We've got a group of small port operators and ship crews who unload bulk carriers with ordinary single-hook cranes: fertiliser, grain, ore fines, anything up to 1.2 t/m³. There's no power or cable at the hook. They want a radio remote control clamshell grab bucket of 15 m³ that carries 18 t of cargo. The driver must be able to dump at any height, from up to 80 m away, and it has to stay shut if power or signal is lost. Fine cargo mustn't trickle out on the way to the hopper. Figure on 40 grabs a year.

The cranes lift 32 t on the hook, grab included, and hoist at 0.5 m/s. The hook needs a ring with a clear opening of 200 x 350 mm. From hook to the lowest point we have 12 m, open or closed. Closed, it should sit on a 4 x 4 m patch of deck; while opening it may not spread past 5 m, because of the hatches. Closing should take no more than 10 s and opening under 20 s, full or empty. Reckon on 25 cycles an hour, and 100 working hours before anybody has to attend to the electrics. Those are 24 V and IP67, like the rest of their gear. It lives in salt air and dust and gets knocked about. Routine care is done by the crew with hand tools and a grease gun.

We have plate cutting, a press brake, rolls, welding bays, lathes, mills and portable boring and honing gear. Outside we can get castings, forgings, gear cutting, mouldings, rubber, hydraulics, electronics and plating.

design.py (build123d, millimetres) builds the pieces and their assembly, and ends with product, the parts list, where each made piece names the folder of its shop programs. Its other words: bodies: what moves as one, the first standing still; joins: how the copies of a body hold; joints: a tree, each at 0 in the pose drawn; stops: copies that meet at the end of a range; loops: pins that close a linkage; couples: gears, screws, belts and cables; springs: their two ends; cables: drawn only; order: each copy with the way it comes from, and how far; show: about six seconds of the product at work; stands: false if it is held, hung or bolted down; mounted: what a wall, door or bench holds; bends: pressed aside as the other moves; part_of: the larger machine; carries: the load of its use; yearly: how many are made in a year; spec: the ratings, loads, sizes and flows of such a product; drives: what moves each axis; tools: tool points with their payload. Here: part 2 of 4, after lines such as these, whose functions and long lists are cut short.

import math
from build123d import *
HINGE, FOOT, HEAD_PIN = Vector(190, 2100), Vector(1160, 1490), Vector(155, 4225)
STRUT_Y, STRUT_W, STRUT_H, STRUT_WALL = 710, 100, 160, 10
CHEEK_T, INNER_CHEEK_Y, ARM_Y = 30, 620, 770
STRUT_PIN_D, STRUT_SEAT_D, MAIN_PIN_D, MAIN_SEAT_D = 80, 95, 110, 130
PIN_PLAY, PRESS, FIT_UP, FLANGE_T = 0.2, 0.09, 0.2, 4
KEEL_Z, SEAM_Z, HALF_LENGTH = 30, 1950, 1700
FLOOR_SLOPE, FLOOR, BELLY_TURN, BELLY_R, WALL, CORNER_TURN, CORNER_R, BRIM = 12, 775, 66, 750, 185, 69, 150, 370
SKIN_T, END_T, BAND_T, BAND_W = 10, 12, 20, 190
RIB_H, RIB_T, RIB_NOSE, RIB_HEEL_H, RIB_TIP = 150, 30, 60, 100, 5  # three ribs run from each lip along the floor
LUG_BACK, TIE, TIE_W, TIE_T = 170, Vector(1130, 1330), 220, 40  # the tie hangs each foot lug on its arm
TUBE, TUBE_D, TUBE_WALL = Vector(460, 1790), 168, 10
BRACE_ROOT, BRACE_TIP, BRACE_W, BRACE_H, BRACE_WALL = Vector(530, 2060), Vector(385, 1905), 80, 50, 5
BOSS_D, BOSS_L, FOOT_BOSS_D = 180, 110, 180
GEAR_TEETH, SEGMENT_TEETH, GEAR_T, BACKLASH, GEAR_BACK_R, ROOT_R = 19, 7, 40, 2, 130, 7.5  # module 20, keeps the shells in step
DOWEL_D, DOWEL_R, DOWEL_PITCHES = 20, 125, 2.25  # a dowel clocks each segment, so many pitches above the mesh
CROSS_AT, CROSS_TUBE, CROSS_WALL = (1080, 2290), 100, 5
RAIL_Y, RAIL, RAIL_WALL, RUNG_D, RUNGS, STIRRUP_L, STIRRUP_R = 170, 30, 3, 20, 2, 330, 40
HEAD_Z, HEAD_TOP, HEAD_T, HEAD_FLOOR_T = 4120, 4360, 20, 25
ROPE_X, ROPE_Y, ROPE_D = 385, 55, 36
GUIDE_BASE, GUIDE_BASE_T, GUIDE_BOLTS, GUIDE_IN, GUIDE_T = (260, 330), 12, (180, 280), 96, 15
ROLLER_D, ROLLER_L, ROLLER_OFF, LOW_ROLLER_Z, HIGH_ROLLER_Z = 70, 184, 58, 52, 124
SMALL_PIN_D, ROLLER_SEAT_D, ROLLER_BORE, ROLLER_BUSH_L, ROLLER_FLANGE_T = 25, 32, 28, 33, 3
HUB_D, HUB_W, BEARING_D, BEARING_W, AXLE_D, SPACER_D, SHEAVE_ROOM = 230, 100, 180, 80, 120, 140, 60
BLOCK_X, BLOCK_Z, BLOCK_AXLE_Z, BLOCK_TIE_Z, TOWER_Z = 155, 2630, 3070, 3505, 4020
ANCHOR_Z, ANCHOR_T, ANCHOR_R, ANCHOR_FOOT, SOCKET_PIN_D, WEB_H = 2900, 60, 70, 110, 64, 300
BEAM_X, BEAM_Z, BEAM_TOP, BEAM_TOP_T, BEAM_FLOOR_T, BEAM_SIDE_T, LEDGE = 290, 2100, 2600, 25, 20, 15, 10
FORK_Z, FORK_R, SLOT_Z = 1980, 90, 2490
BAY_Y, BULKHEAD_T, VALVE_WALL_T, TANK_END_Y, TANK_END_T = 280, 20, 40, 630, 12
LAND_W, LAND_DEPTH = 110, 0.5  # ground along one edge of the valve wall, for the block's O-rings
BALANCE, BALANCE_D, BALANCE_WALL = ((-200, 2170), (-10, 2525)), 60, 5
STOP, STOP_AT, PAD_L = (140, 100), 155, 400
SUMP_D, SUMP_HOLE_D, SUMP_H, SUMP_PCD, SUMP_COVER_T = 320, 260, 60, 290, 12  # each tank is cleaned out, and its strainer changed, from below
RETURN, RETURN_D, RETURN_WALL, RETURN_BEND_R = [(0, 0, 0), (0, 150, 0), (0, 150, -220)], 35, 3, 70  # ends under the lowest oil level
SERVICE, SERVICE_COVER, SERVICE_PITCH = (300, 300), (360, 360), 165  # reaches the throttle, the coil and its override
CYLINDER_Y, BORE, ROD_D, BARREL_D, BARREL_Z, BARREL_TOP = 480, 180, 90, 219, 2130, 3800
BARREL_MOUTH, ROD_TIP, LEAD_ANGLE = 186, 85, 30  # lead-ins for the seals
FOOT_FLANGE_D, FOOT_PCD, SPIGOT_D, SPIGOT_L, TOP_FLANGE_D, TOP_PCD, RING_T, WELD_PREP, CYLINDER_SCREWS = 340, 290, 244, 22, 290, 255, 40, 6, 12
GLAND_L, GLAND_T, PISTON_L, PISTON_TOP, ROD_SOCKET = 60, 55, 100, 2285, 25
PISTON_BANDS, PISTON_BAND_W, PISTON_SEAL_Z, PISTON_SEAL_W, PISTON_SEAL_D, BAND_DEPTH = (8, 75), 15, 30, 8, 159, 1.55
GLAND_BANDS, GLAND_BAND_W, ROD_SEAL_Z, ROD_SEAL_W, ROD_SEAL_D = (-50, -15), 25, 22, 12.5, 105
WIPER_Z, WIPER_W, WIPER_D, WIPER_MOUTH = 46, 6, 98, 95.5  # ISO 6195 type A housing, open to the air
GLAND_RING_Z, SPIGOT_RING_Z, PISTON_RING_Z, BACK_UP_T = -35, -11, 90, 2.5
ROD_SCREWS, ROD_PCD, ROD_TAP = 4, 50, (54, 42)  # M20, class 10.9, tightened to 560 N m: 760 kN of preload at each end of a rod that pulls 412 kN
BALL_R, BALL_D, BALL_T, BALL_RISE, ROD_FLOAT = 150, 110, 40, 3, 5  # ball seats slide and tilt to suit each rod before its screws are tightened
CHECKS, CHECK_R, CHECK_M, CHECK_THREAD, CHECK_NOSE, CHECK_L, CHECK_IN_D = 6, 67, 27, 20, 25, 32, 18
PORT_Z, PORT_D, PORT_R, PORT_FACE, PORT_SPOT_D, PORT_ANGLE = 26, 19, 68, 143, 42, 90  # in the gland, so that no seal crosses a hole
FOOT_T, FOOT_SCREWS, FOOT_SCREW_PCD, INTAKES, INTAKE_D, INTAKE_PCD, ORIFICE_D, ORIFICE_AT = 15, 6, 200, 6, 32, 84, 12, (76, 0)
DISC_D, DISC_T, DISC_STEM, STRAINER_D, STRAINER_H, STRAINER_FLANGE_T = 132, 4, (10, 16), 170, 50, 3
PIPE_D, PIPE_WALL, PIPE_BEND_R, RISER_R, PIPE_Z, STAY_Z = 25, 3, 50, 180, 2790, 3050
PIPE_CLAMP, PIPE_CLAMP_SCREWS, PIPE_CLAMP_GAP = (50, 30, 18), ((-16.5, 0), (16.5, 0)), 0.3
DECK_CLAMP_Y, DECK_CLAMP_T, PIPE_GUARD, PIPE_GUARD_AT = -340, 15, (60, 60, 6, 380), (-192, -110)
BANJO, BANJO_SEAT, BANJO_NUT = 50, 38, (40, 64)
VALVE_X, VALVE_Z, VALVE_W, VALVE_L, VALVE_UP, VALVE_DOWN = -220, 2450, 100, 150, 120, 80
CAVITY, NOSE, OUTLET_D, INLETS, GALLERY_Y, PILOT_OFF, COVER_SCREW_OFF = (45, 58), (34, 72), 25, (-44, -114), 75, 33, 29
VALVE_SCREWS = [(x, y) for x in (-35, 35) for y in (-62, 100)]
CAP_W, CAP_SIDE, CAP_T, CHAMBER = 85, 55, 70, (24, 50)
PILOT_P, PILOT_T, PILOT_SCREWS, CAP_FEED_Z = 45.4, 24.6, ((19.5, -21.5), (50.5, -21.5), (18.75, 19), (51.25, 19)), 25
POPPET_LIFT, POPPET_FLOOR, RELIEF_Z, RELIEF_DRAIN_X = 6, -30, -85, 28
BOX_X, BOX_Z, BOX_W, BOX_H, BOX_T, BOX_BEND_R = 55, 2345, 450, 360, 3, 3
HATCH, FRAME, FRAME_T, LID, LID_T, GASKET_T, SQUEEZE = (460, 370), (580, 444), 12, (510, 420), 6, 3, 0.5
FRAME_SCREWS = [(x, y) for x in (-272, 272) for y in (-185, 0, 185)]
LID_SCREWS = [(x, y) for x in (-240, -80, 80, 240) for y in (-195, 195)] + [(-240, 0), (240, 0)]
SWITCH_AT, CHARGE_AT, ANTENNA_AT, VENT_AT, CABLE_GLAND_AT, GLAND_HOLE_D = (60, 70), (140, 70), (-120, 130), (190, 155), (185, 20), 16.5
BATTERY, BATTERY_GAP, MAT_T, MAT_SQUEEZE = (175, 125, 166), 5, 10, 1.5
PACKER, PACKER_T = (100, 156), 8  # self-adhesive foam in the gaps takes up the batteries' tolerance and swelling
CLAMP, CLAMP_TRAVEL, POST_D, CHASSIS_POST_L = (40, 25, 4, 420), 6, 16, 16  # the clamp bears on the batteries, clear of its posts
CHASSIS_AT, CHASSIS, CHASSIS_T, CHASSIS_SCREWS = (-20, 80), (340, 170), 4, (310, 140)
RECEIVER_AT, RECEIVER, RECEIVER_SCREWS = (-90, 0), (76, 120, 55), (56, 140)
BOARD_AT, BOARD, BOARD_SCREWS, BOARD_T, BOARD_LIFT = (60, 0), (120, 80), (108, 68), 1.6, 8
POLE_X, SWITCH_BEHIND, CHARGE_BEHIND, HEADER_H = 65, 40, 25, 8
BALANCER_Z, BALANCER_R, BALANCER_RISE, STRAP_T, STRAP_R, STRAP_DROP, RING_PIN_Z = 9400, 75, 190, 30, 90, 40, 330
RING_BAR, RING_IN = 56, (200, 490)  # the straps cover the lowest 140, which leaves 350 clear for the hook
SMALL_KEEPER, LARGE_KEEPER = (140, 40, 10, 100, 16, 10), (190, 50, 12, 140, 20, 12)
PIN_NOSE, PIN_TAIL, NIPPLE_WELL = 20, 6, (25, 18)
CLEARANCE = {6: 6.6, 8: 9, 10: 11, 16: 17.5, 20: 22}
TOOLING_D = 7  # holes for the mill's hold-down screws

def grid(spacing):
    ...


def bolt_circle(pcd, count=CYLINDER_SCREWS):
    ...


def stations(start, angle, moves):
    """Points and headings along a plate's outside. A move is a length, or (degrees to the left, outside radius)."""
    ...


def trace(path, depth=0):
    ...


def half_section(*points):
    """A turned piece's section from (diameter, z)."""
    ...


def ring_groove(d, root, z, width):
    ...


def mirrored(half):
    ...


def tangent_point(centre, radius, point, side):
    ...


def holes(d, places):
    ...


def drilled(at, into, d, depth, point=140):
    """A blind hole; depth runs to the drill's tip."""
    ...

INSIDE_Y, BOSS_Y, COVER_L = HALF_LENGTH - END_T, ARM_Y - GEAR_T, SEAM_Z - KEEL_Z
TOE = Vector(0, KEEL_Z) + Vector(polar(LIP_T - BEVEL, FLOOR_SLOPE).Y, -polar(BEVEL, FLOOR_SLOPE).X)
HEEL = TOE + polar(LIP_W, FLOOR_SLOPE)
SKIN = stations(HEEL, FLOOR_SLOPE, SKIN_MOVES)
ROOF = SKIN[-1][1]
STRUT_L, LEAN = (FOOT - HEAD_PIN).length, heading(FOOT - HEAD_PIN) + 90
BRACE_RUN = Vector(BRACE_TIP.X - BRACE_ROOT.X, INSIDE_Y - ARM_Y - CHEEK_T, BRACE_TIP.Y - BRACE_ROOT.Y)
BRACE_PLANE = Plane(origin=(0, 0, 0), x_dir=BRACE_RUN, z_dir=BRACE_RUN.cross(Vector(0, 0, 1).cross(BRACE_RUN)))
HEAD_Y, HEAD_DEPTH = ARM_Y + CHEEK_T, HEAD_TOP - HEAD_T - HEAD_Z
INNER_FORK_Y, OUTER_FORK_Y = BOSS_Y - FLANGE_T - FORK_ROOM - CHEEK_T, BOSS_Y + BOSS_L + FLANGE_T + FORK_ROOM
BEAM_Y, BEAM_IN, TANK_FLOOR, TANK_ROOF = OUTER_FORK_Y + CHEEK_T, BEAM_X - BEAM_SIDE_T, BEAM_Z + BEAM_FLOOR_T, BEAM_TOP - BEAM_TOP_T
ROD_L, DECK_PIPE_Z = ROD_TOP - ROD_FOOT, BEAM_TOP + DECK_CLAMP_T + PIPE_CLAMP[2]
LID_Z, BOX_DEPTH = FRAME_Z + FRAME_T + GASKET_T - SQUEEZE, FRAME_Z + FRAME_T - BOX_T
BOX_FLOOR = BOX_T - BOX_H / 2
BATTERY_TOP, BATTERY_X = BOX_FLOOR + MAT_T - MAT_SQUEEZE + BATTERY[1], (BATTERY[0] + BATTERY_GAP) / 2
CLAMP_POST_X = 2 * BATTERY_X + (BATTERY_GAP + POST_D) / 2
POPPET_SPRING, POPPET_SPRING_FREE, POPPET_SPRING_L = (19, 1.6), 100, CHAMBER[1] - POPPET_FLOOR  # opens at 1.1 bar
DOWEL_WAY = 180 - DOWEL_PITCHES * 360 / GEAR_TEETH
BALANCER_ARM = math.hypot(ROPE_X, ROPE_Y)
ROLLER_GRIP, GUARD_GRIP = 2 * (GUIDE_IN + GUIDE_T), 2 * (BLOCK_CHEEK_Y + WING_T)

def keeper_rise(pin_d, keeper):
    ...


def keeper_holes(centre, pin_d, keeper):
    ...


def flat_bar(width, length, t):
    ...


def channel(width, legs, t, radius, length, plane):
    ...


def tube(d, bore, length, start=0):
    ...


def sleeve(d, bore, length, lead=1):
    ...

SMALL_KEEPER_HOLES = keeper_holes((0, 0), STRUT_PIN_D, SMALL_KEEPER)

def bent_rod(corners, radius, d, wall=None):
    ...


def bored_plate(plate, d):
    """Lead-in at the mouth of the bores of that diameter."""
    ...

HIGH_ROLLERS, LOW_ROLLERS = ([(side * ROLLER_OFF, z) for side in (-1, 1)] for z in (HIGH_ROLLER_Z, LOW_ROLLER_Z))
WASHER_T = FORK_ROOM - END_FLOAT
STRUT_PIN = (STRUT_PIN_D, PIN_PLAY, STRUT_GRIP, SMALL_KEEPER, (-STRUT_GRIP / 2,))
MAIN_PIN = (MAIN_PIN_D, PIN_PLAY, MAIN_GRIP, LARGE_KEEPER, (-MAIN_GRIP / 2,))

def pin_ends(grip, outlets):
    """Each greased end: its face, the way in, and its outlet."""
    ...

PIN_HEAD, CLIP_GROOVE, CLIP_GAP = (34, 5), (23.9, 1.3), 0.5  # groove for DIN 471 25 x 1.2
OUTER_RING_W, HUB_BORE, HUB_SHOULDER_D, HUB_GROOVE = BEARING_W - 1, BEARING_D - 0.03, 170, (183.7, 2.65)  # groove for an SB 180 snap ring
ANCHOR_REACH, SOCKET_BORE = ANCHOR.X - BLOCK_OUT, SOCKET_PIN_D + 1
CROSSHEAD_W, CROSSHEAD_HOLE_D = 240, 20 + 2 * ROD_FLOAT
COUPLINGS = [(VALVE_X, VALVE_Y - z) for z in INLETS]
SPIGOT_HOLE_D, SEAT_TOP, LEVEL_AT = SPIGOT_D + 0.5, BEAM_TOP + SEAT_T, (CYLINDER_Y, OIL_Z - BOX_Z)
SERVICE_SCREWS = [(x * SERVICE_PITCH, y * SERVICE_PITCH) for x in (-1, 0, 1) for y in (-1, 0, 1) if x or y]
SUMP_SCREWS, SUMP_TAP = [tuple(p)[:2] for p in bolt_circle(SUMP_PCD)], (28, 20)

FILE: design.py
def make_sump_ring():
    """Its cover's face lies on z = 0."""
    with BuildPart() as ring:
        add(sleeve(SUMP_D, SUMP_HOLE_D, SUMP_H))
        for at in SUMP_SCREWS:
            drilled((*at, 0), (0, 0, 1), 8.5, SUMP_TAP[0], 118)
            drilled((*at, 0), (0, 0, 1), 10, SUMP_TAP[1], 180)
    return ring.part


def disc(d, t, *rows):
    with BuildPart() as part:
        with BuildSketch():
            Circle(d / 2)
            for size, places in rows:
                holes(size, places)
        extrude(amount=t)
    return part.part


def make_sump_gasket():
    return disc(SUMP_D, GASKET_T, (SUMP_HOLE_D, [(0, 0)]), (CLEARANCE[10], SUMP_SCREWS))


def make_sump_cover():
    return disc(SUMP_D, SUMP_COVER_T, (20, [(0, 0)]), (CLEARANCE[10], SUMP_SCREWS))


def beam_side(opening, *rows):
    with BuildPart() as side:
        with BuildSketch():
            half = [(INNER_FORK_Y, TANK_FLOOR), (INNER_FORK_Y, SLOT_Z), (OUTER_FORK_Y, SLOT_Z), (OUTER_FORK_Y, TANK_ROOF)]
            Polygon(*mirrored([(y, z - BOX_Z) for y, z in half]), align=None)
            RectangleRounded(*opening, 8, mode=Mode.SUBTRACT)
            for d, places in rows:
                holes(d, places)
        extrude(amount=BEAM_SIDE_T)
    return side.part


def make_beam_side():
    return beam_side(SERVICE, (8, SERVICE_SCREWS), (20, [LEVEL_AT]))


def make_hatch_side():
    return beam_side(HATCH, (10, FRAME_SCREWS))


MAIN_PINS = [(-HINGE.X, 0), (HINGE.X, 0)]
FORK_KEEPER_HOLES = [p for centre in MAIN_PINS for p in keeper_holes(centre, MAIN_PIN_D, LARGE_KEEPER)]
FORK_TOOLING = [(x, -10 + y) for x, y in grid((200, 140))]


def fork_plate(outer):
    with BuildPart() as fork:
        with BuildSketch() as outline:
            half = [(BEAM_X, FORK_Z), (BEAM_X, TANK_ROOF)] if outer else [(BEAM_X, FORK_Z), (BEAM_X, SLOT_Z), (BEAM_IN, SLOT_Z), (BEAM_IN, TANK_ROOF)]
            Polygon(*mirrored([(x, z - HINGE.Y) for x, z in half]), align=None)
            fillet(outline.vertices().group_by(Axis.Y)[0], FORK_R)
            if not outer:
                holes(10, [(side * BEAM_IN, SLOT_Z - HINGE.Y) for side in (-1, 1)])  # corner relief
            holes(MAIN_PIN_D, MAIN_PINS)
            holes(*((LARGE_KEEPER[4], FORK_KEEPER_HOLES) if outer else (TOOLING_D, FORK_TOOLING)))
        extrude(amount=CHEEK_T)
        bored_plate(fork, MAIN_PIN_D)
    return fork.part


def make_outer_fork():
    return fork_plate(True)


def make_inner_fork():
    return fork_plate(False)


LAND_T = VALVE_WALL_T - LAND_DEPTH
WALL_SCREWS = [(VALVE_X + x, VALVE_Z + y) for x, y in VALVE_SCREWS]
DRAINS = [(PILOT_OFF, 0), (RELIEF_DRAIN_X, GALLERY_Y)]
WALL_PORTS, WALL_TAP = [((VALVE_X, VALVE_Z), OUTLET_D), *[((VALVE_X + x, VALVE_Z + y), 8) for x, y in DRAINS]], (32, 24)


def tank_wall(t, pipes=False, valve=False):
    with BuildPart() as wall:
        with BuildSketch():
            with Locations((0, TANK_FLOOR)):
                Rectangle(2 * BEAM_IN, TANK_ROOF - TANK_FLOOR, align=(Align.CENTER, Align.MIN))
            if pipes:
                holes(BALANCE_D + FIT_UP, BALANCE)
            for at, d in WALL_PORTS if valve else ():
                holes(d, [at])
        extrude(amount=t)
        if valve:
            with BuildSketch(Plane.XY.offset(LAND_T)), Locations((-BEAM_IN, TANK_FLOOR)):
                Rectangle(LAND_W, TANK_ROOF - TANK_FLOOR, align=(Align.MIN, Align.MIN))
            extrude(amount=LAND_DEPTH, mode=Mode.SUBTRACT)
            for x, z in WALL_SCREWS:
                drilled((x, z, LAND_T), (0, 0, -1), 10.2, WALL_TAP[0], 118)
                drilled((x, z, LAND_T), (0, 0, -1), 12, WALL_TAP[1], 180)
    return wall.part


def make_tank_end():
    return tank_wall(TANK_END_T)


def make_bulkhead():
    return tank_wall(BULKHEAD_T, pipes=True)


def make_valve_wall():
    return tank_wall(VALVE_WALL_T, pipes=True, valve=True)


BALANCE_L = 2 * BAY_Y + BULKHEAD_T + VALVE_WALL_T + 20


def make_balance_pipe():
    return tube(BALANCE_D, BALANCE_D - 2 * BALANCE_WALL, BALANCE_L)


def make_return_pipe():
    return bent_rod(RETURN, RETURN_BEND_R, RETURN_D, RETURN_WALL)


def make_stop_block():
    return flat_bar(OUTER_FORK_Y - INNER_FORK_Y - CHEEK_T, *STOP)


PAD_D = BLOCK_Z - BEAM_TOP


def make_rest_pad():
    """Round, so that no cargo lies on it."""
    return tube(PAD_D, 0, PAD_L)


# Cylinders

BARREL_L, RING_BORE = BARREL_TOP - BARREL_Z, BARREL_D + FIT_UP
FOOT_HOLES, FOOT_TAP = [tuple(p)[:2] for p in bolt_circle(FOOT_SCREW_PCD, FOOT_SCREWS)], (28, 21)
RING_GROOVE, BACKED_GROOVE = (4.2, 5.6), (4.2, 8.3)  # depth and width for a 5 mm O-ring, alone and with a back-up ring


def lead_length(d, mouth):
    return abs(mouth - d) / 2 / math.tan(math.radians(LEAD_ANGLE))


def make_barrel():
    # Honed from both ends, since no spindle reaches right through
    with BuildPart() as barrel:
        revolve(half_section((BORE, 0), (BARREL_D, 0), (BARREL_D, BARREL_L), (BARREL_MOUTH, BARREL_L), (BORE, BARREL_L - lead_length(BORE, BARREL_MOUTH))), Axis.Z)
        for at in FOOT_HOLES:
            drilled((*at, 0), (0, 0, 1), 6.8, FOOT_TAP[0], 118)
            drilled((*at, 0), (0, 0, 1), 8, FOOT_TAP[1], 180)
    return barrel.part


def make_foot_flange():
    with BuildPart() as flange:
        revolve(half_section((RING_BORE, -SPIGOT_L), (SPIGOT_D - 2, -SPIGOT_L), (SPIGOT_D, 2 - SPIGOT_L),
                             *ring_groove(SPIGOT_D, SPIGOT_HOLE_D - 2 * RING_GROOVE[0], SPIGOT_RING_Z, RING_GROOVE[1]),
                             (SPIGOT_D, 0), (FOOT_FLANGE_D, 0), (FOOT_FLANGE_D, RING_T - 2), (FOOT_FLANGE_D - 4, RING_T), (RING_BORE, RING_T)), Axis.Z)
        with Locations(*bolt_circle(FOOT_PCD)):
            Hole(CLEARANCE[20] / 2)
    return flange.part


def make_top_flange():
    """A ring outside the barrel, bevelled for a weld on each face; the barrel's own bore centres the gland."""
    prep = RING_BORE + 2 * WELD_PREP
    with BuildPart() as flange:
        revolve(half_section((prep, 0), (TOP_FLANGE_D - 2, 0), (TOP_FLANGE_D, 1), (TOP_FLANGE_D, RING_T - 1), (TOP_FLANGE_D - 2, RING_T), (prep, RING_T),
                             (RING_BORE, RING_T - WELD_PREP), (RING_BORE, WELD_PREP)), Axis.Z)
        with Locations(*bolt_circle(TOP_PCD)):
            Hole(8)
    return flange.part


def make_foot_plate():
    return disc(BARREL_D, FOOT_T, (8, [(0, 0)]), (INTAKE_D, bolt_circle(INTAKE_PCD, INTAKES)), (ORIFICE_D, [ORIFICE_AT]), (CLEARANCE[8], FOOT_HOLES))


def make_foot_disc():
    return tube(DISC_D, DISC_STEM[0] + 1, DISC_T)


def pipe_corners(side):
    """From the gland's coupling to the valve's, about the foot of the barrel's axis on the beam."""
    riser, end = side * RISER_R, COUPLINGS[side > 0][1] + side * (BANJO_SEAT - CYLINDER_Y)
    top, run, deck = (z - BEAM_TOP for z in (BARREL_TOP + PORT_Z - BANJO_SEAT, PIPE_Z, DECK_PIPE_Z))
    return [(0, riser, top), (0, riser, run), (VALVE_X, riser, run), (VALVE_X, riser, deck), (VALVE_X, end, deck)]


def make_long_pipe():
    return bent_rod(pipe_corners(-1), PIPE_BEND_R, PIPE_D, PIPE_WALL)


def make_short_pipe():
    return bent_rod(pipe_corners(1), PIPE_BEND_R, PIPE_D, PIPE_WALL)


STAY_FACE, STAY_TAP = RISER_R - PIPE_CLAMP[2], (18, 13)


def make_pipe_stay():
    """It fits the barrel, whose axis is its origin."""
    w, t, _ = PIPE_CLAMP
    with BuildPart() as stay:
        with BuildSketch():
            Rectangle(STAY_FACE, w, align=(Align.MIN, Align.CENTER))
            Circle(RING_BORE / 2, mode=Mode.SUBTRACT)
        extrude(amount=t)
        for y, _ in PIPE_CLAMP_SCREWS:
            drilled((STAY_FACE, y, t / 2), (-1, 0, 0), 5, STAY_TAP[0], 118)
            drilled((STAY_FACE, y, t / 2), (-1, 0, 0), 6, STAY_TAP[1], 180)
    return stay.part


def make_clamp_plate():
    with BuildPart() as plate:
        add(flat_bar(*PIPE_CLAMP[:2], DECK_CLAMP_T))
        with Locations(*PIPE_CLAMP_SCREWS):
            Hole(3)
    return plate.part


def angle_bar(w, h, t, length):
    with BuildPart() as bar:
        with BuildSketch(Plane.YZ):
            Polygon((0, 0), (w, 0), (w, t), (t, t), (t, h), (0, h), align=None)
        extrude(amount=length / 2, both=True)
    return bar.part


def make_pipe_guard():
    """It roofs the long pipe where slack rope and cargo fall on the deck."""
    return angle_bar(*PIPE_GUARD)


GLAND_BORE, GLAND_SPIGOT_D, PISTON_D, SOCKET_D = ROD_D + 0.6, BORE - 0.1, BORE - 0.6, ROD_D + 0.05
GLAND_GROOVES = [(ROD_D + 2 * BAND_DEPTH, z, GLAND_BAND_W) for z in GLAND_BANDS] + [(ROD_SEAL_D, ROD_SEAL_Z, ROD_SEAL_W), (WIPER_D, WIPER_Z, WIPER_W)]
PISTON_GROOVES = [(BORE - 2 * BAND_DEPTH, PISTON_BANDS[0], PISTON_BAND_W), (PISTON_SEAL_D, PISTON_SEAL_Z, PISTON_SEAL_W),
                  (BORE - 2 * BAND_DEPTH, PISTON_BANDS[1], PISTON_BAND_W)]
PISTON_RING_GROOVE = (ROD_D + 5.6, 6.7)  # for a 3.5 mm O-ring with a back-up ring
CHECK_AT, ROD_HOLES = ([tuple(p)[:2] for p in bolt_circle(*circle)] for circle in ((2 * CHECK_R, CHECKS), (ROD_PCD, ROD_SCREWS)))
# The port's steps, from the gland's rim inward: diameter and the radius at which each ends
PORT_SPOT, PORT_THREAD, PORT_CORE, PORT_WAY = (PORT_SPOT_D, PORT_FACE), (33, PORT_FACE - 22), (31, PORT_FACE - 26), (PORT_D, PORT_R - 7)
RISER_D, RISER_L = 20, GLAND_L + PORT_Z


def make_gland():
    with BuildPart() as gland:
        revolve(half_section((GLAND_BORE + 2, -GLAND_L), (GLAND_SPIGOT_D - 2, -GLAND_L), (GLAND_SPIGOT_D, 3 - GLAND_L),
                             *ring_groove(GLAND_SPIGOT_D, BORE - 2 * BACKED_GROOVE[0], GLAND_RING_Z, BACKED_GROOVE[1]),
                             (GLAND_SPIGOT_D, 0), (TOP_FLANGE_D, 0), (TOP_FLANGE_D, GLAND_T - 2), (TOP_FLANGE_D - 4, GLAND_T), (WIPER_MOUTH, GLAND_T),
                             (WIPER_MOUTH, WIPER_Z), (GLAND_BORE, WIPER_Z), (GLAND_BORE, 1 - GLAND_L)), Axis.Z)
        for root, z, width in GLAND_GROOVES:
            with Locations((0, 0, z + width / 2)):
                Cylinder(root / 2, width, mode=Mode.SUBTRACT)
        with Locations(*bolt_circle(TOP_PCD)):
            Hole(CLEARANCE[16] / 2)
        for d, end in (PORT_SPOT, PORT_THREAD, PORT_CORE, PORT_WAY):
            drilled((TOP_FLANGE_D / 2, 0, PORT_Z), (-1, 0, 0), d, TOP_FLANGE_D / 2 - end, 140 if d == PORT_D else 180)
        drilled((PORT_R, 0, -GLAND_L), (0, 0, 1), RISER_D, RISER_L + 0.3 * RISER_D, 118)
    return gland.part


def make_piston():
    floor = PISTON_L - ROD_SOCKET
    with BuildPart() as piston:
        revolve(half_section((0, 0), (PISTON_D - 2, 0), (PISTON_D, 1), (PISTON_D, PISTON_L - 1), (PISTON_D - 2, PISTON_L), (SOCKET_D + 2, PISTON_L),
                             (SOCKET_D, PISTON_L - 1), (SOCKET_D, floor), (0, floor)), Axis.Z)
        for root, z, width in PISTON_GROOVES:
            revolve(half_section(*ring_groove(BORE, root, z + width / 2, width)), Axis.Z, mode=Mode.SUBTRACT)
        with Locations((0, 0, PISTON_RING_Z)):
            Cylinder(PISTON_RING_GROOVE[0] / 2, PISTON_RING_GROOVE[1], mode=Mode.SUBTRACT)
        for d, depth in ((CHECK_IN_D, PISTON_L), (CHECK_NOSE, CHECK_L), (CHECK_M, CHECK_THREAD + 4)):
            for at in CHECK_AT:
                drilled((*at, PISTON_L), (0, 0, -1), d, depth, 180)
        with Locations(*ROD_HOLES):
            Hole(CLEARANCE[20] / 2)
    return piston.part


def make_rod():
    # One bar, tapped at both ends, since it is too long for the lathe to thread
    lead = lead_length(ROD_D, ROD_TIP)
    with BuildPart() as rod:
        revolve(half_section((0, 0), (ROD_TIP, 0), (ROD_D, lead), (ROD_D, ROD_L - lead), (ROD_TIP, ROD_L), (0, ROD_L)), Axis.Z)
        for z, way in ((0, 1), (ROD_L, -1)):
            for at in ROD_HOLES:
                drilled((*at, z), (0, 0, way), 17.5, ROD_TAP[0], 118)
                drilled((*at, z), (0, 0, way), 20, ROD_TAP[1], 180)
    return rod.part


def on_ball(d):
    """A point of the ball's face, as (radius, height over the crosshead's face)."""
    return Vector(d / 2, BALL_RISE + BALL_R - math.sqrt(BALL_R ** 2 - d ** 2 / 4))


def make_ball_washer():
    with BuildPart() as washer:
        with BuildSketch(Plane.XZ):
            top = BALL_RISE + BALL_T
            with BuildLine():
                RadiusArc(on_ball(0), on_ball(BALL_D), -BALL_R)
                Polyline(on_ball(BALL_D), (BALL_D / 2, top - 1), (BALL_D / 2 - 1, top), (0, top), on_ball(0))
            make_face()
        revolve(axis=Axis.Z)
        with Locations(*ROD_HOLES):
            Hole(CLEARANCE[20] / 2)
    return washer.part


BALL_SEAT_D, BALL_SEAT_BORE, BALL_MOUTH = BALL_D + 10, ROD_PCD + CROSSHEAD_HOLE_D, BALL_D - 2


def make_ball_seat():
    with BuildPart() as seat:
        with BuildSketch(Plane.XZ):
            inner, outer = on_ball(BALL_SEAT_BORE), on_ball(BALL_MOUTH)
            with BuildLine():
                RadiusArc(inner, outer, -BALL_R)
                Polyline(outer, (BALL_SEAT_D / 2, outer.Y), (BALL_SEAT_D / 2, 0), (inner.X, 0), inner)
            make_face()
        revolve(axis=Axis.Z)
    return seat.part


# Valve stack. A drilling is (mouth, diameter, depth to the tip, point angle); a thread is (mouth, size, pitch, depth).

COVER_SCREWS = grid((2 * COVER_SCREW_OFF, 2 * COVER_SCREW_OFF))
SMALL_RECESS, LARGE_RECESS = (14, 1.6, 180), (36, 2.4, 180)  # for 10 x 2 and 30 x 3 O-rings
RELIEF_AT, RELIEF_CHAMBER, RELIEF_NOSE = (VALVE_W / 2, GALLERY_Y, RELIEF_Z), (18.5, 31), (14, 40)
BLOCK_DRILLINGS = {
    "+Z": [((0, 0, 0), OUTLET_D, VALVE_L + 6, 140), ((0, 0, 0), *NOSE, 180), ((0, 0, 0), *CAVITY, 180), ((0, GALLERY_Y, 0), 18.5, 4 - INLETS[1], 140),
           ((-PILOT_OFF, 0, 0), 5, 1 - INLETS[0], 140),
           ((PILOT_OFF, 0, 0), 8, VALVE_L / 2 + 3, 140), *[((x, y, 0), 10.2, 32, 140) for x, y in COVER_SCREWS],
           *[((x, y, 0), 13.5, VALVE_L / 2 + 5, 140) for x, y in VALVE_SCREWS]],
    "-Z": [((PILOT_OFF, 0, -VALVE_L), 8, VALVE_L / 2 + 3, 140), ((*DRAINS[1], -VALVE_L), 8, VALVE_L + RELIEF_Z, 140),
           *[((x, y, -VALVE_L), 13.5, VALVE_L / 2 + 5, 140) for x, y in VALVE_SCREWS],
           *[((x, y, -VALVE_L), *SMALL_RECESS) for x, y in DRAINS], ((0, 0, -VALVE_L), *LARGE_RECESS)],
    "+X": [(RELIEF_AT, *RELIEF_CHAMBER, 180), (RELIEF_AT, RELIEF_NOSE[0], VALVE_W / 2, 180)],
    "+Y": [((0, VALVE_UP, INLETS[0]), 24, VALVE_UP - 10, 140), ((0, VALVE_UP, INLETS[1]), 24, VALVE_UP - GALLERY_Y + 16, 140),
           *[((0, VALVE_UP, z), 31, 26, 180) for z in INLETS]],
    "-X": [((-VALVE_W / 2, 0, INLETS[0]), 7, 32, 140)]}
BLOCK_THREADS = {"+Z": [((0, GALLERY_Y, 0), 20, 1.5, 17), *[((x, y, 0), 12, 1.75, 24) for x, y in COVER_SCREWS]],
                 "+Y": [((0, VALVE_UP, z), 33, 2, 22) for z in INLETS], "+X": [(RELIEF_AT, 20, 1.5, 15)],
                 "-X": [((-VALVE_W / 2, 0, INLETS[0]), 8, 1, 10)]}
# ISO 4401-03: seen from outside with the 31 mm pair of screws on the left, T lies above P. P takes the spring chamber, and T drains.
PILOT_FACE = Plane(origin=(CAP_SIDE, 0, 0), x_dir=(0, 0, 1), z_dir=(1, 0, 0))
PILOT_TAPS = [tuple(PILOT_FACE.from_local_coords(at)) for at in PILOT_SCREWS]
CAP_DRILLINGS = {
    "-Z": [((0, 0, 0), 10.2, CAP_T + 4, 140), ((0, 0, 0), *CHAMBER, 180), *[((x, y, 0), 13.5, CAP_T + 4, 140) for x, y in COVER_SCREWS],
           ((-PILOT_OFF, 0, 0), 5, CAP_FEED_Z + 1, 140),
           ((PILOT_OFF, 0, 0), 7, PILOT_T + 5, 140), *[((x, 0, 0), *SMALL_RECESS) for x in (-PILOT_OFF, PILOT_OFF)]],
    "+X": [((CAP_SIDE, 0, PILOT_P), 5, CAP_SIDE - 8, 140), ((CAP_SIDE, 0, PILOT_T), 5, CAP_SIDE - PILOT_OFF + 1, 140),
           *[(at, 4.2, 15, 140) for at in PILOT_TAPS]],
    "-X": [((-VALVE_W / 2, 0, CAP_FEED_Z), 7, VALVE_W / 2 - 8, 140)]}
CAP_THREADS = {"+Z": [((0, 0, CAP_T), 12, 1.75, CAP_T - CHAMBER[1] + 4)], "-Z": [((-PILOT_OFF, 0, 0), 6, 1, 12)],
               "+X": [((CAP_SIDE, 0, PILOT_P), 6, 1, 10), *[(at, 5, 0.8, 11) for at in PILOT_TAPS]],
               "-X": [((-VALVE_W / 2, 0, CAP_FEED_Z), 8, 1, 10)]}
INTO = {"+X": (-1, 0, 0), "-X": (1, 0, 0), "+Y": (0, -1, 0), "+Z": (0, 0, -1), "-Z": (0, 0, 1)}


def manifold(low, high, drillings, threads):
    with BuildPart() as block:
        with Locations(low):
            Box(*(Vector(high) - Vector(low)), align=(Align.MIN,) * 3)
        for face, rows in drillings.items():
            for mouth, *size in rows:
                drilled(mouth, INTO[face], *size)
        for face, rows in threads.items():
            for mouth, size, _, depth in rows:
                drilled(mouth, INTO[face], size, depth, 180)
    return block.part


BLOCK_BOX, CAP_BOX = ((-VALVE_W / 2, -VALVE_DOWN, -VALVE_L), (VALVE_W / 2, VALVE_UP, 0)), ((-VALVE_W / 2, -CAP_W / 2, 0), (CAP_SIDE, CAP_W / 2, CAP_T))


def make_valve_block():
    return manifold(*BLOCK_BOX, BLOCK_DRILLINGS, BLOCK_THREADS)


def make_control_cover():
    return manifold(*CAP_BOX, CAP_DRILLINGS, CAP_THREADS)


def make_poppet_spring():
    return tube(POPPET_SPRING[0], POPPET_SPRING[0] - 2 * POPPET_SPRING[1], POPPET_SPRING_L)


BLOCK_SEAL_T = 8  # closed-cell foam, squeezed to 5 mm between the block and the deck


def make_block_seal():
    with BuildPart() as seal:
        with BuildSketch():
            RectangleRounded(VALVE_W - 10, VALVE_L - 6, 8)
            holes(40, [(0, -z - VALVE_L / 2) for z in INLETS])
        extrude(amount=BLOCK_SEAL_T)
    return seal.part


# Equipment box

def make_box_tray():
    with BuildPart() as tray:
        add(channel(BOX_H, (BOX_DEPTH, BOX_DEPTH), BOX_T, BOX_BEND_R, BOX_W, Plane.YZ))
        with Locations(CABLE_GLAND_AT):
            Hole(GLAND_HOLE_D / 2)
    return tray.part


def make_box_end():
    with BuildPart() as end:
        with BuildSketch() as outline:
            Rectangle(BOX_H - 2 * BOX_T, BOX_DEPTH - BOX_T, align=(Align.CENTER, Align.MIN))
            fillet(outline.vertices().group_by(Axis.Y)[0], BOX_BEND_R + 0.5)
        extrude(amount=BOX_T)
    return end.part


def frame(size, opening, t, *rows):
    with BuildPart() as part:
        with BuildSketch():
            RectangleRounded(*size, 12)
            if opening:
                Rectangle(*opening, mode=Mode.SUBTRACT)
            for d, places in rows:
                holes(d, places)
        extrude(amount=t)
    return part.part


def make_box_frame():
    return frame(FRAME, (BOX_W + FIT_UP, BOX_H + FIT_UP), FRAME_T, (11, FRAME_SCREWS), (8, LID_SCREWS))


def make_frame_gasket():
    return frame(FRAME, HATCH, GASKET_T, (11, FRAME_SCREWS))


def make_lid_gasket():
    return frame(LID, (BOX_W, BOX_H), GASKET_T, (9, LID_SCREWS))


def make_lid():
    return frame(LID, None, LID_T, (9, LID_SCREWS), (22, [SWITCH_AT, CHARGE_AT]), (16, [ANTENNA_AT]), (12, [VENT_AT]))


def make_service_gasket():
    return frame(SERVICE_COVER, SERVICE, GASKET_T, (9, SERVICE_SCREWS))


def make_service_cover():
    return frame(SERVICE_COVER, None, LID_T, (9, SERVICE_SCREWS))


def about(centre, places):
    return [(centre[0] + x, centre[1] + y) for x, y in places]


RECEIVER_HOLES, BOARD_HOLES = about(RECEIVER_AT, grid(RECEIVER_SCREWS)), about(BOARD_AT, grid(BOARD_SCREWS))


def make_chassis():
    return frame(CHASSIS, None, CHASSIS_T, (6.6, grid(CHASSIS_SCREWS)), (4, RECEIVER_HOLES), (3, BOARD_HOLES))


def make_receiver_pad():
    return frame((RECEIVER[0], RECEIVER[1] + 40), None, GASKET_T, (4.5, grid(RECEIVER_SCREWS)))


def make_battery_mat():
    return flat_bar(2 * BATTERY_X + BATTERY[0], BATTERY[2] - 10, MAT_T)


def make_battery_packer():
    return flat_bar(*PACKER, PACKER_T)


CLAMP_POST_L, CLAMP_HOLE = BATTERY_TOP - CLAMP_TRAVEL - BOX_FLOOR, 22


def post(length, size, core, thread, depth):
    with BuildPart() as part:
        revolve(half_section((0, 0), (POST_D, 0), (POST_D, length - 1), (POST_D - 2, length), (0, length)), Axis.Z)
        drilled((0, 0, length), (0, 0, -1), core, depth)
        drilled((0, 0, length), (0, 0, -1), size, thread, 180)
    return part.part


CLAMP_POST, CHASSIS_POST = (CLAMP_POST_L, 8, 6.8, 27, 33), (CHASSIS_POST_L, 6, 5, 10, 14)


def make_clamp_post():
    return post(*CLAMP_POST)


def make_chassis_post():
    return post(*CHASSIS_POST)


def make_battery_clamp():
    with BuildPart() as clamp:
        add(angle_bar(*CLAMP))
        with Locations((-CLAMP_POST_X, CLAMP_HOLE), (CLAMP_POST_X, CLAMP_HOLE)):
            Hole(4.5)
    return clamp.part


def make_board():
    with BuildPart() as board:
        with BuildSketch():
            Rectangle(*BOARD)
            holes(3.2, grid(BOARD_SCREWS))
        extrude(amount=BOARD_T)
    return board.part


# Balancer

BALANCER_EYES, BALANCER_TOOLING = [(-BALANCER_ARM, 0), (BALANCER_ARM, 0)], [(x, 10 + y) for x, y in grid((560, 90))]


def make_balancer_beam():
    with BuildPart() as beam:
        with BuildSketch():
            peak = (STRAP_R + 20, BALANCER_RISE)
            top = tangent_point(BALANCER_EYES[1], BALANCER_R, peak, -1)
            with BuildLine():
                Polyline(*mirrored([(top.X, top.Y), peak]))
                Line((-BALANCER_ARM, -BALANCER_R), (BALANCER_ARM, -BALANCER_R))
                for side in (-1, 1):
                    ThreePointArc((side * top.X, top.Y), (side * (BALANCER_ARM + BALANCER_R), 0), (side * BALANCER_ARM, -BALANCER_R))
            make_face()
            holes(SOCKET_BORE, BALANCER_EYES)
            holes(TOOLING_D, BALANCER_TOOLING)
        extrude(amount=ANCHOR_T)
        bored_plate(beam, SOCKET_BORE)
    return beam.part


def make_balancer_strap():
    with BuildPart() as strap:
        with BuildSketch() as outline:
            with Locations((0, STRAP_R + 10)):
                Rectangle(2 * STRAP_R, RING_PIN_Z + STRAP_DROP + STRAP_R + 10, align=(Align.CENTER, Align.MAX))
            fillet(outline.vertices(), 40)
            Circle(STRUT_PIN_D / 2, mode=Mode.SUBTRACT)
            holes(SMALL_KEEPER[4], SMALL_KEEPER_HOLES)
        extrude(amount=STRAP_T)
        bored_plate(strap, STRUT_PIN_D)
    return strap.part


# Bought parts

def hexagon(flats, z, height, mode=Mode.ADD):
    with BuildSketch(Plane.XY.offset(z)) as section:
        RegularPolygon(flats / 2, 6, major_radius=False)
    extrude(section.sketch, amount=height, mode=mode)


def cap_screw(d, length):
    head, key = {3: (5.5, 2.5), 4: (7, 3), 5: (8.5, 4), 6: (10, 5), 8: (13, 6), 12: (18, 10), 16: (24, 14), 20: (30, 17)}[d]
    with BuildPart() as screw:
        revolve(half_section((0, -length), (d, -length), (d, 0), (head, 0), (head, 0.9 * d), (head - 0.2 * d, d), (0, d)), Axis.Z)
        hexagon(key, d / 2, d, Mode.SUBTRACT)
    return screw.part


def hex_bolt(d, length):
    flats, height = {8: (13, 5.3), 10: (16, 6.4), 12: (18, 7.5), 16: (24, 10), 20: (30, 12.5)}[d]
    with BuildPart() as bolt:
        hexagon(flats, 0, height)
        Cylinder(d / 2, length, align=(Align.CENTER, Align.CENTER, Align.MAX))
    return bolt.part


def nut(d, flats, height):
    with BuildPart() as part:
        hexagon(flats, 0, height)
        Hole(d / 2)
    return part.part

def grub(d, length, key, bore=0):
    """A headless screw or plug, from z = 0 down; with a bore it is an orifice."""
    with BuildPart() as part:
        Cylinder(d / 2, length, align=(Align.CENTER, Align.CENTER, Align.MAX))
        hexagon(key, 0, -min(length if bore >= key else length / 2, 15), Mode.SUBTRACT)
        if 0 < bore < key:
            Hole(bore / 2)
    return part.part


def o_ring(bore, cord):
    with BuildPart() as ring:
        Torus((bore + cord) / 2, cord / 2)
    return ring.part


def circlip(d, bore, t):
    with BuildPart() as clip:
        with BuildSketch():
            Circle(d / 2)
            Circle(bore / 2, mode=Mode.SUBTRACT)
            Rectangle(d, 4, align=(Align.MIN, Align.CENTER), mode=Mode.SUBTRACT)
        extrude(amount=t)
    return clip.part


def make_wiper():
    with BuildPart() as wiper:
        body, lip = WIPER_W - 0.5, GLAND_T - WIPER_Z + 3
        revolve(half_section((ROD_D + 2, 0), (WIPER_D, 0), (WIPER_D, body), (WIPER_MOUTH - 0.5, body), (ROD_D + 2, lip), (ROD_D - 1, lip)), Axis.Z)
    return wiper.part


def make_check_valve():
    """From z = 0 down; oil passes from its nose to its hexagon socket."""
    with BuildPart() as valve:
        revolve(half_section((0, -CHECK_L), (CHECK_NOSE - 0.5, -CHECK_L), (CHECK_NOSE - 0.5, -CHECK_THREAD), (CHECK_M, -CHECK_THREAD), (CHECK_M, 0), (0, 0)), Axis.Z)
        hexagon(14, 0, -10, Mode.SUBTRACT)
        drilled((0, 0, -CHECK_L), (0, 0, 1), CHECK_IN_D - 2, 10, 180)
    return valve.part


def make_disc_screw():
    d, length = DISC_STEM
    with BuildPart() as screw:
        revolve(half_section((0, -13), (8, -13), (8, 0), (d, 0), (d, length), (16, length), (16, length + 7), (0, length + 7)), Axis.Z)
        hexagon(5, length + 3, 4, Mode.SUBTRACT)
    return screw.part


def make_suction_strainer():
    """From its flange's seat, at z = 0, down."""
    with BuildPart() as strainer:
        add(Pos(0, 0, -STRAINER_FLANGE_T) * disc(BARREL_D, STRAINER_FLANGE_T, (CLEARANCE[8], FOOT_HOLES)))
        Cylinder(STRAINER_D / 2, STRAINER_H, align=(Align.CENTER, Align.CENTER, Align.MAX))
        drilled((0, 0, 0), (0, 0, -1), STRAINER_D - 4, STRAINER_H - 2, 180)
    return strainer.part


def make_pipe_clamp():
    """One half of a clamp, about the pipe's axis, which runs along y."""
    w, t, h = PIPE_CLAMP
    with BuildPart() as half:
        with Locations((0, 0, PIPE_CLAMP_GAP)):
            Box(w, t, h - PIPE_CLAMP_GAP, align=(Align.CENTER, Align.CENTER, Align.MIN))
        Cylinder(PIPE_D / 2, t, rotation=(90, 0, 0), mode=Mode.SUBTRACT)
        with Locations(*PIPE_CLAMP_SCREWS):
            Hole(CLEARANCE[6] / 2)
    return half.part


def make_nipple():
    with BuildPart() as nipple:
        revolve(half_section((0, -6), (10, -6), (10, 0), (5, 0), (5, 7), (6.5, 9), (4, 11.5), (0, 11.5)), Axis.Z)
        hexagon(11, 0, 4)
    return nipple.part


def make_screw_plug():
    with BuildPart() as plug:
        revolve(half_section((0, -14), (20, -14), (20, 0), (25, 0), (25, 4), (0, 4)), Axis.Z)
        hexagon(10, -4, 8, Mode.SUBTRACT)
    return plug.part


def make_breather():
    with BuildPart() as breather:
        revolve(half_section((10, -14), (20, -14), (20, 18), (56, 18), (56, 44), (48, 50), (0, 50), (0, 40), (10, 40)), Axis.Z)
        hexagon(27, 0, 10)
        drilled((0, 0, -14), (0, 0, 1), 10, 54, 180)
        with Locations((0, 0, 30)):
            Cylinder(3, 60, rotation=(90, 0, 0), mode=Mode.SUBTRACT)
    return breather.part


def banjo(rise):
    """It seats on z = 0; the pipe leaves along x, so far above the seat. Its body turns on the hollow screw until that is tightened."""
    with BuildPart() as coupling:
        revolve(half_section((0, -18), (33, -18), (33, 0), (40, 0), (40, rise), (0, rise)), Axis.Z)
        with Locations((0, 0, rise)):
            Box(BANJO, BANJO, BANJO)
        hexagon(46, rise + BANJO / 2, 12)
        outlet = Plane(origin=(0, 0, rise), x_dir=(0, 1, 0), z_dir=(1, 0, 0))
        with BuildSketch(outlet):
            Circle(18)
        extrude(amount=BANJO_NUT[0])
        with BuildSketch(outlet.offset(BANJO_NUT[0])):
            RegularPolygon(23, 6, major_radius=False)
        extrude(amount=BANJO_NUT[1] - BANJO_NUT[0])
        drilled((0, 0, -18), (0, 0, 1), PORT_D + 1, rise + 30)
        drilled((BANJO_NUT[1], 0, rise), (-1, 0, 0), PIPE_D - 2 * PIPE_WALL, BANJO_NUT[1], 180)
        drilled((BANJO_NUT[1], 0, rise), (-1, 0, 0), PIPE_D, BANJO_NUT[1] - BANJO_SEAT, 180)
    return coupling.part


def make_relief_valve():
    """Its nose stands in the pressure gallery, and its waist in the chamber that drains to the tank."""
    (nose, reach), depth = RELIEF_NOSE, RELIEF_CHAMBER[1]
    with BuildPart() as valve:
        revolve(half_section((0, -reach), (nose, -reach), (nose, 1 - depth), (16, 1 - depth), (16, -12), (20, -12), (20, 0), (22, 0), (22, 62), (16, 68), (0, 68)), Axis.Z)
        hexagon(24, 0, 14)
        drilled((0, 0, -reach), (0, 0, 1), 7, 8, 180)
    return valve.part


def make_test_coupling():
    with BuildPart() as coupling:
        revolve(half_section((0, -14), (20, -14), (20, 0), (16, 0), (16, 16), (20, 16), (20, 36), (0, 36)), Axis.Z)
        hexagon(27, 0, 10)
    return coupling.part


def make_cartridge_sleeve():
    with BuildPart() as part:
        revolve(half_section((25, 0), (CAVITY[0], 0), (CAVITY[0], -30), (36, -30), (36, -CAVITY[1]), (NOSE[0], -CAVITY[1]), (NOSE[0], -NOSE[1]), (20, -NOSE[1]),
                             (20, -60), (25, -60)), Axis.Z)
        with Locations((0, 0, INLETS[0] - 2)):
            for turn in ((90, 0, 0), (0, 90, 0)):
                Cylinder(7, 40, rotation=turn, mode=Mode.SUBTRACT)
    return part.part


def make_cartridge_poppet():
    with BuildPart() as poppet:
        revolve(half_section((0, POPPET_FLOOR), (20, POPPET_FLOOR), (20, -8), (24.96, -8), (24.96, -36), (21, -38), (21, -59.5), (18, -61), (0, -61)), Axis.Z)
        drilled((0, 0, POPPET_FLOOR), (0, 0, -1), 6, 10, 118)
    return poppet.part


PILOT_H, PILOT_MID = 46, (PILOT_P + PILOT_T) / 2


def make_pilot_valve():
    """Its face lies on z = 0; x runs along the cartridge's axis."""
    with BuildPart() as valve:
        with Locations((PILOT_MID, 0, PILOT_H / 2)):
            Box(PILOT_H, 66, PILOT_H)
        with Locations(Location((PILOT_MID, 33, PILOT_H / 2), (-90, 0, 0))):
            for d, length in ((44, 62), (26, 72), (12, 82)):
                Cylinder(d / 2, length, align=(Align.CENTER, Align.CENTER, Align.MIN))
        with Locations((PILOT_MID, 66, PILOT_H + 8)):
            Box(28, 28, 34)
        with Locations(*PILOT_SCREWS):
            Hole(5.5 / 2)
        for x in (PILOT_P, PILOT_T):
            drilled((x, 0, 0), (0, 0, 1), 6, 15)
    return valve.part


def make_battery():
    with BuildPart() as battery:
        Box(BATTERY[0], BATTERY[2], BATTERY[1], align=(Align.CENTER, Align.CENTER, Align.MIN))
        with Locations(*[(side * POLE_X, -15, BATTERY[1] + 3) for side in (-1, 1)]):
            Cylinder(7, 6)
    return battery.part


def make_receiver():
    with BuildPart() as receiver:
        with BuildSketch():
            RectangleRounded(RECEIVER[0], RECEIVER[1] + 40, 12)
            holes(4.5, grid(RECEIVER_SCREWS))
        extrude(amount=5)
        with BuildSketch():
            RectangleRounded(*RECEIVER[:2], 8)
        extrude(amount=RECEIVER[2])
        with Locations((0, -40, RECEIVER[2] + 5), (0, 40, RECEIVER[2] + 5)):
            Cylinder(7, 10)
    return receiver.part


def panel_part(behind, cap_d, cap_h, key=False):
    with BuildPart() as part:
        revolve(half_section((0, -behind), (19, -behind), (19, -12), (22, -12), (22, 0), (cap_d, 0), (cap_d, cap_h - 1), (cap_d - 2, cap_h), (0, cap_h)), Axis.Z)
        if key:
            with Locations((0, 0, cap_h + 8)):
                Box(7, cap_d - 4, 16)
    return part.part


def make_antenna():
    with BuildPart() as antenna:
        revolve(half_section((0, -20), (10, -20), (10, -10), (16, -10), (16, 0), (22, 0), (22, 60), (0, 60)), Axis.Z)
        with Locations(Location((0, 0, 50), (-90, 0, 0))):
            Cone(7, 4, 175, align=(Align.CENTER, Align.CENTER, Align.MIN))
    return antenna.part


def make_vent():
    """Lets out what the batteries give off while they charge."""
    with BuildPart() as vent:
        revolve(half_section((0, -10), (12, -10), (12, 0), (15, 0), (15, 6), (0, 6)), Axis.Z)
        hexagon(16, 0, 3)
        drilled((0, 0, -10), (0, 0, 1), 6, 15, 180)
        with Locations((0, 0, 4)):
            Cylinder(0.8, 20, rotation=(90, 0, 0), mode=Mode.SUBTRACT)
    return vent.part


def make_cable_gland():
    with BuildPart() as gland:
        revolve(half_section((0, -8), (16, -8), (16, 0), (15.2, 0), (15.2, 5.5), (21.2, 5.5), (21.2, 19), (15.2, 25), (0, 25)), Axis.Z)
        hexagon(19, 0, 3.5)
        Hole(3.5)
    return gland.part


JAW_GAP, JAW_T, SOCKET_MOUTH, WEDGE_AT = ANCHOR_T + 1, 25, 450, 200


def make_wedge_socket():
    """Its pin lies along z, and the rope leaves along y."""
    with BuildPart() as socket:
        with BuildSketch():
            Circle(65)
            Polygon((-65, 0), (65, 0), (150, 130), (-45, 130), align=None)
            Circle(SOCKET_BORE / 2, mode=Mode.SUBTRACT)
        extrude(amount=JAW_GAP / 2 + JAW_T, both=True)
        with BuildSketch():
            Polygon((-45, 130), (150, 130), (85, SOCKET_MOUTH), (-45, SOCKET_MOUTH), align=None)
        extrude(amount=42, both=True)
        with Locations((40, 20)):
            Box(300, 200, JAW_GAP, mode=Mode.SUBTRACT)
        with BuildSketch():
            Polygon((-20, 115), (128, 115), (62, SOCKET_MOUTH), (-20, SOCKET_MOUTH), align=None)
        extrude(amount=20, both=True, mode=Mode.SUBTRACT)
    return socket.part


def make_rope_wedge():
    with BuildPart() as wedge:
        with BuildSketch():
            with Locations((47, WEDGE_AT)):
                Circle(27)
            Polygon((20, WEDGE_AT), (74, WEDGE_AT + 2), (32, 2 * WEDGE_AT), (20, 2 * WEDGE_AT), align=None)
        extrude(amount=20, both=True)
    return wedge.part


def make_socket_pin():
    half = JAW_GAP / 2 + JAW_T
    with BuildPart() as part:
        revolve(half_section((0, -half - 20), (SOCKET_PIN_D - 4, -half - 20), (SOCKET_PIN_D, -half - 18), (SOCKET_PIN_D, half), (78, half), (78, half + 10),
                             (0, half + 10)), Axis.Z)
        with Locations((0, 0, -half - 5.5)):
            Cylinder(5, 80, rotation=(90, 0, 0), mode=Mode.SUBTRACT)
    return part.part


def make_hook_ring():
    """z = 0 is its middle plane; it carries at y = 0."""
    with BuildPart() as ring:
        with BuildLine() as path:
            r, straight = (RING_IN[0] + RING_BAR) / 2, RING_IN[1] - RING_IN[0]
            trace(stations((r, RING_IN[0] / 2), 90, [straight, (90, r), (90, r), straight, (90, r), (90, r)]))
        with BuildSketch(Plane(origin=(r, RING_IN[0] / 2, 0), z_dir=(0, 1, 0))):
            Circle(RING_BAR / 2)
        sweep(path=path.wire())
    return ring.part


# Places. Every copy belongs to a set: a weldment or a unit that is built aside.

PLACES, SET_OF, WHERE = {}, {}, {}
TWIN, FLIP = Rot(0, 0, 180), Rot(0, 180, 0)
SIDES = (("right", Location()), ("left", TWIN))
ENDS = (("near", -1), ("far", 1))


def put(owner, piece, base, *places):
    for place in places or [Location()]:
        copies = PLACES.setdefault(piece, [])
        copies.append(base * place)
        SET_OF[f"{piece}-{len(copies)}"], WHERE[f"{piece}-{len(copies)}"] = owner, copies[-1]


def across(y, at=(0, 0)):
    """A plate that stands across the grab, from y toward the near end."""
    x, z = tuple(at)[:2]
    return Pos(x, y, z) * Rot(90, 0, 0)


def along(x, y=0, z=0):
    """A plate that stands along the grab, from x toward the right."""
    return Location(Plane(origin=(x, y, z), x_dir=(0, 1, 0), z_dir=(1, 0, 0)))


def at_ends(inner, t, at=(0, 0)):
    return [across(-inner, at), across(inner + t, at)]


def outward(y, at=(0, 0)):
    """At both ends, with z pointing away from the middle."""
    return [across(-y, at), across(y, at) * FLIP]


def twins(*places):
    return [*places, *(TWIN * p for p in places)]


def on(places, z=0):
    return [Pos(*tuple(p)[:2], z) for p in places]


def kept_pin(owner, piece, place, spec):
    d, _, grip, keeper, outlets = spec
    size = "Small" if keeper == SMALL_KEEPER else "Large"
    put(owner, piece, place)
    put(owner, f"{size} keeper", place * Pos(0, keeper_rise(d, keeper)))
    put(owner, f"{size} keeper bolt", place, *on(keeper_holes((0, 0), d, keeper), keeper[2]))
    for face, way, _ in pin_ends(grip, outlets):
        put(owner, "Grease nipple", place * Pos(0, 0, face + way * NIPPLE_WELL[1]) * (FLIP if way > 0 else Location()))


def washers(owner, piece, at, inner, outer):
    """One against each cheek of the near fork."""
    put(owner, piece, Location(), across(-inner, at), across(WASHER_T - outer, at))


def pipe_clamp(owner, place):
    put(owner, "Pipe clamp", place, FLIP, Location())
    put(owner, "Pipe clamp screw", place, *on(PIPE_CLAMP_SCREWS, PIPE_CLAMP[2]))


def clipped_pin(owner, piece, place, grip):
    put(owner, piece, place)
    put(owner, "Pin circlip", place * Pos(0, 0, -grip - CLIP_GAP - 1.25))


def sheave_block(owner, axle, place, offset, spec, spacer):
    """Two sheaves on one axle; place lies midway between them, with z along the axle."""
    kept_pin(owner, axle, place * Pos(0, 0, spec[2] / 2), spec)
    put(owner, spacer, place * Pos(0, 0, BEARING_W / 2 - offset))
    for end, side in ENDS:
        centre = place * Pos(0, 0, -side * offset)
        for piece, z in (("Sheave", 0), ("Bearing outer ring", -OUTER_RING_W / 2), ("Hub circlip", OUTER_RING_W / 2 + 0.05)):
            put(f"{end} {owner} sheave", piece, centre * Pos(0, 0, z))
        put(owner, "Bearing inner ring", centre * Pos(0, 0, -BEARING_W / 2))
        put(owner, "Side spacer", centre * (FLIP if side > 0 else Location()) * Pos(0, 0, BEARING_W / 2))


for side, base in SIDES:
    shell, slope = f"{side} shell", Rot(0, -FLOOR_SLOPE, 0)
    put(shell, "Skin", base, *[Pos(HEEL.X, s * INSIDE_Y / 2, HEEL.Y) * slope for _, s in ENDS])
    put(shell, "Lip", base, Pos(TOE.X, 0, TOE.Y) * slope)
    put(shell, "End plate", base, *at_ends(INSIDE_Y, END_T))
    put(shell, "Top band", base, *at_ends(HALF_LENGTH, BAND_T))
    put(shell, "Cover rack" if side == "right" else "Plain rack", base, *at_ends(HALF_LENGTH, BAND_T))
    put(shell, "Arm", base, *at_ends(ARM_Y, CHEEK_T))
    put(shell, "Arm horn", base, *[p * Rot(0, 0, ROOF + 180) for p in at_ends(ARM_Y, CHEEK_T, SKIN[-1][0])])
    put(shell, "Floor rib", base, *at_ends(ARM_Y + (CHEEK_T - RIB_T) / 2, RIB_T))
    put(shell, "Middle rib", base, across(RIB_T / 2))
    put(shell, "Foot lug", base, *at_ends(INNER_CHEEK_Y, CHEEK_T))
    put(shell, "Lug tie", base, *[Pos(TIE.X, s * STRUT_Y, TIE.Y) for _, s in ENDS])
    put(shell, "Foot boss", base, *outward(ARM_Y, FOOT), *outward(INNER_CHEEK_Y, FOOT))
    put(shell, "Torque tube", base, across(INSIDE_Y, TUBE))
    middle, run, up = Vector(BRACE_ROOT.X, HEAD_Y, BRACE_ROOT.Y) + BRACE_RUN / 2, BRACE_PLANE.x_dir, BRACE_PLANE.z_dir
    put(shell, "Brace", base, *[Location(Plane((middle.X, s * middle.Y, middle.Z), (s * run.X, run.Y, s * run.Z), (s * up.X, up.Y, s * up.Z))) for _, s in ENDS])
    put(shell, "Hinge boss", base, *outward(BOSS_Y, HINGE))
    for place, turn in zip(outward(BOSS_Y, HINGE), (DOWEL_WAY, 180 - DOWEL_WAY)):
        put(shell, "Gear segment", base * place * Rot(0, 0, turn))
        put(shell, "Gear dowel", base * place * Rot(0, 0, turn) * Pos(DOWEL_R, 0))
    put(shell, "Main bush", base, *[p * FLIP for p in outward(BOSS_Y + BOSS_L + FLANGE_T, HINGE)], *outward(BOSS_Y - FLANGE_T, HINGE))
    for (end, _), foot, hinge, top in zip(ENDS, outward(HEAD_Y, FOOT), outward(BEAM_Y, HINGE), outward(HEAD_Y, HEAD_PIN)):
        kept_pin(f"{side} foot pins", "Strut pin", base * foot, STRUT_PIN)
        kept_pin("main pins", "Main pin", base * hinge, MAIN_PIN)
        kept_pin("head pins", "Strut pin", base * top, STRUT_PIN)
    foot, hinge, top = ((p.X if side == "right" else -p.X, p.Y) for p in (FOOT, HINGE, HEAD_PIN))
    washers(f"{side} foot pins", "Strut washer", foot, INNER_CHEEK_Y + CHEEK_T, ARM_Y)
    washers("main pins", "Main washer", hinge, INNER_FORK_Y + CHEEK_T, OUTER_FORK_Y)
    washers("head pins", "Strut washer", top, INNER_CHEEK_Y + CHEEK_T, ARM_Y)

    frame_set, lean = f"{side} frame", base * Pos(HEAD_PIN.X, 0, HEAD_PIN.Y) * Rot(0, 90 - LEAN, 0)
    put(frame_set, "Strut", lean, *[Pos(STRUT_L / 2, s * STRUT_Y) for _, s in ENDS])
    put(frame_set, "Strut eye", lean, *outward(STRUT_Y - STRUT_W / 2)[:1], *at_ends(STRUT_Y - STRUT_W / 2, STRUT_W)[1:],
        *[p * Rot(0, 0, 180) for p in at_ends(STRUT_Y - STRUT_W / 2, STRUT_W, (STRUT_L, 0))])
    for s in (0, STRUT_L):
        put(frame_set, "Strut bush", lean, *[p * FLIP for p in outward(STRUT_Y + STRUT_W / 2 + FLANGE_T, (s, 0))],
            *outward(STRUT_Y - STRUT_W / 2 - FLANGE_T, (s, 0)))
    put(frame_set, "Strut sector", base, *[p * Rot(0, 0, turn) for p, turn in zip(outward(STRUT_Y - GEAR_T / 2, HEAD_PIN), (180, 0))])
    for s in CROSS_AT:
        put(frame_set, "Cross tube", lean, Pos(s, 0) * Rot(0, 0, 90))
        put(frame_set, "Cross plate", lean, Pos(s, 0, CROSS_TUBE / 2), Pos(s, 0, -CROSS_TUBE / 2) * FLIP)
    put(frame_set, "Ladder rail", lean, *[Pos(sum(CROSS_AT) / 2, s * RAIL_Y) for _, s in ENDS])
    put(frame_set, "Ladder rung", lean, *[across(RAIL_Y - RAIL / 2, (CROSS_AT[0] + (CROSS_AT[1] - CROSS_AT[0]) * (k + 1) / (RUNGS + 1), 0)) for k in range(RUNGS)])
    put(frame_set, "Stirrup", lean, Pos(CROSS_AT[1] + CROSS_TUBE / 2, 0))

    guide, seat = f"{side} guide", base * Pos(ROPE_X, ROPE_Y, HEAD_TOP)
    put(guide, "Guide base", seat)
    put(guide, "Guide cheek", seat, *outward(GUIDE_IN))
    put(guide, "Guide end", seat * Rot(0, 0, 90), *outward(GUIDE_IN))
    put("guide bolts", "Guide bolt", seat, *on(grid(GUIDE_BOLTS), GUIDE_BASE_T))
    for k, axis in enumerate([Rot(0, 0, 90) * across(0, p) for p in LOW_ROLLERS] + [across(0, p) for p in HIGH_ROLLERS]):
        put(f"{side} roller {k + 1}", "Guide roller", seat * axis * Pos(0, 0, -ROLLER_L / 2))
        put(f"{side} roller {k + 1}", "Roller bush", seat * axis, *[turn * Pos(0, 0, -ROLLER_L / 2 - ROLLER_FLANGE_T) for turn in (Location(), FLIP)])
        clipped_pin(guide, "Roller pin", seat * axis * Pos(0, 0, ROLLER_GRIP / 2), ROLLER_GRIP)
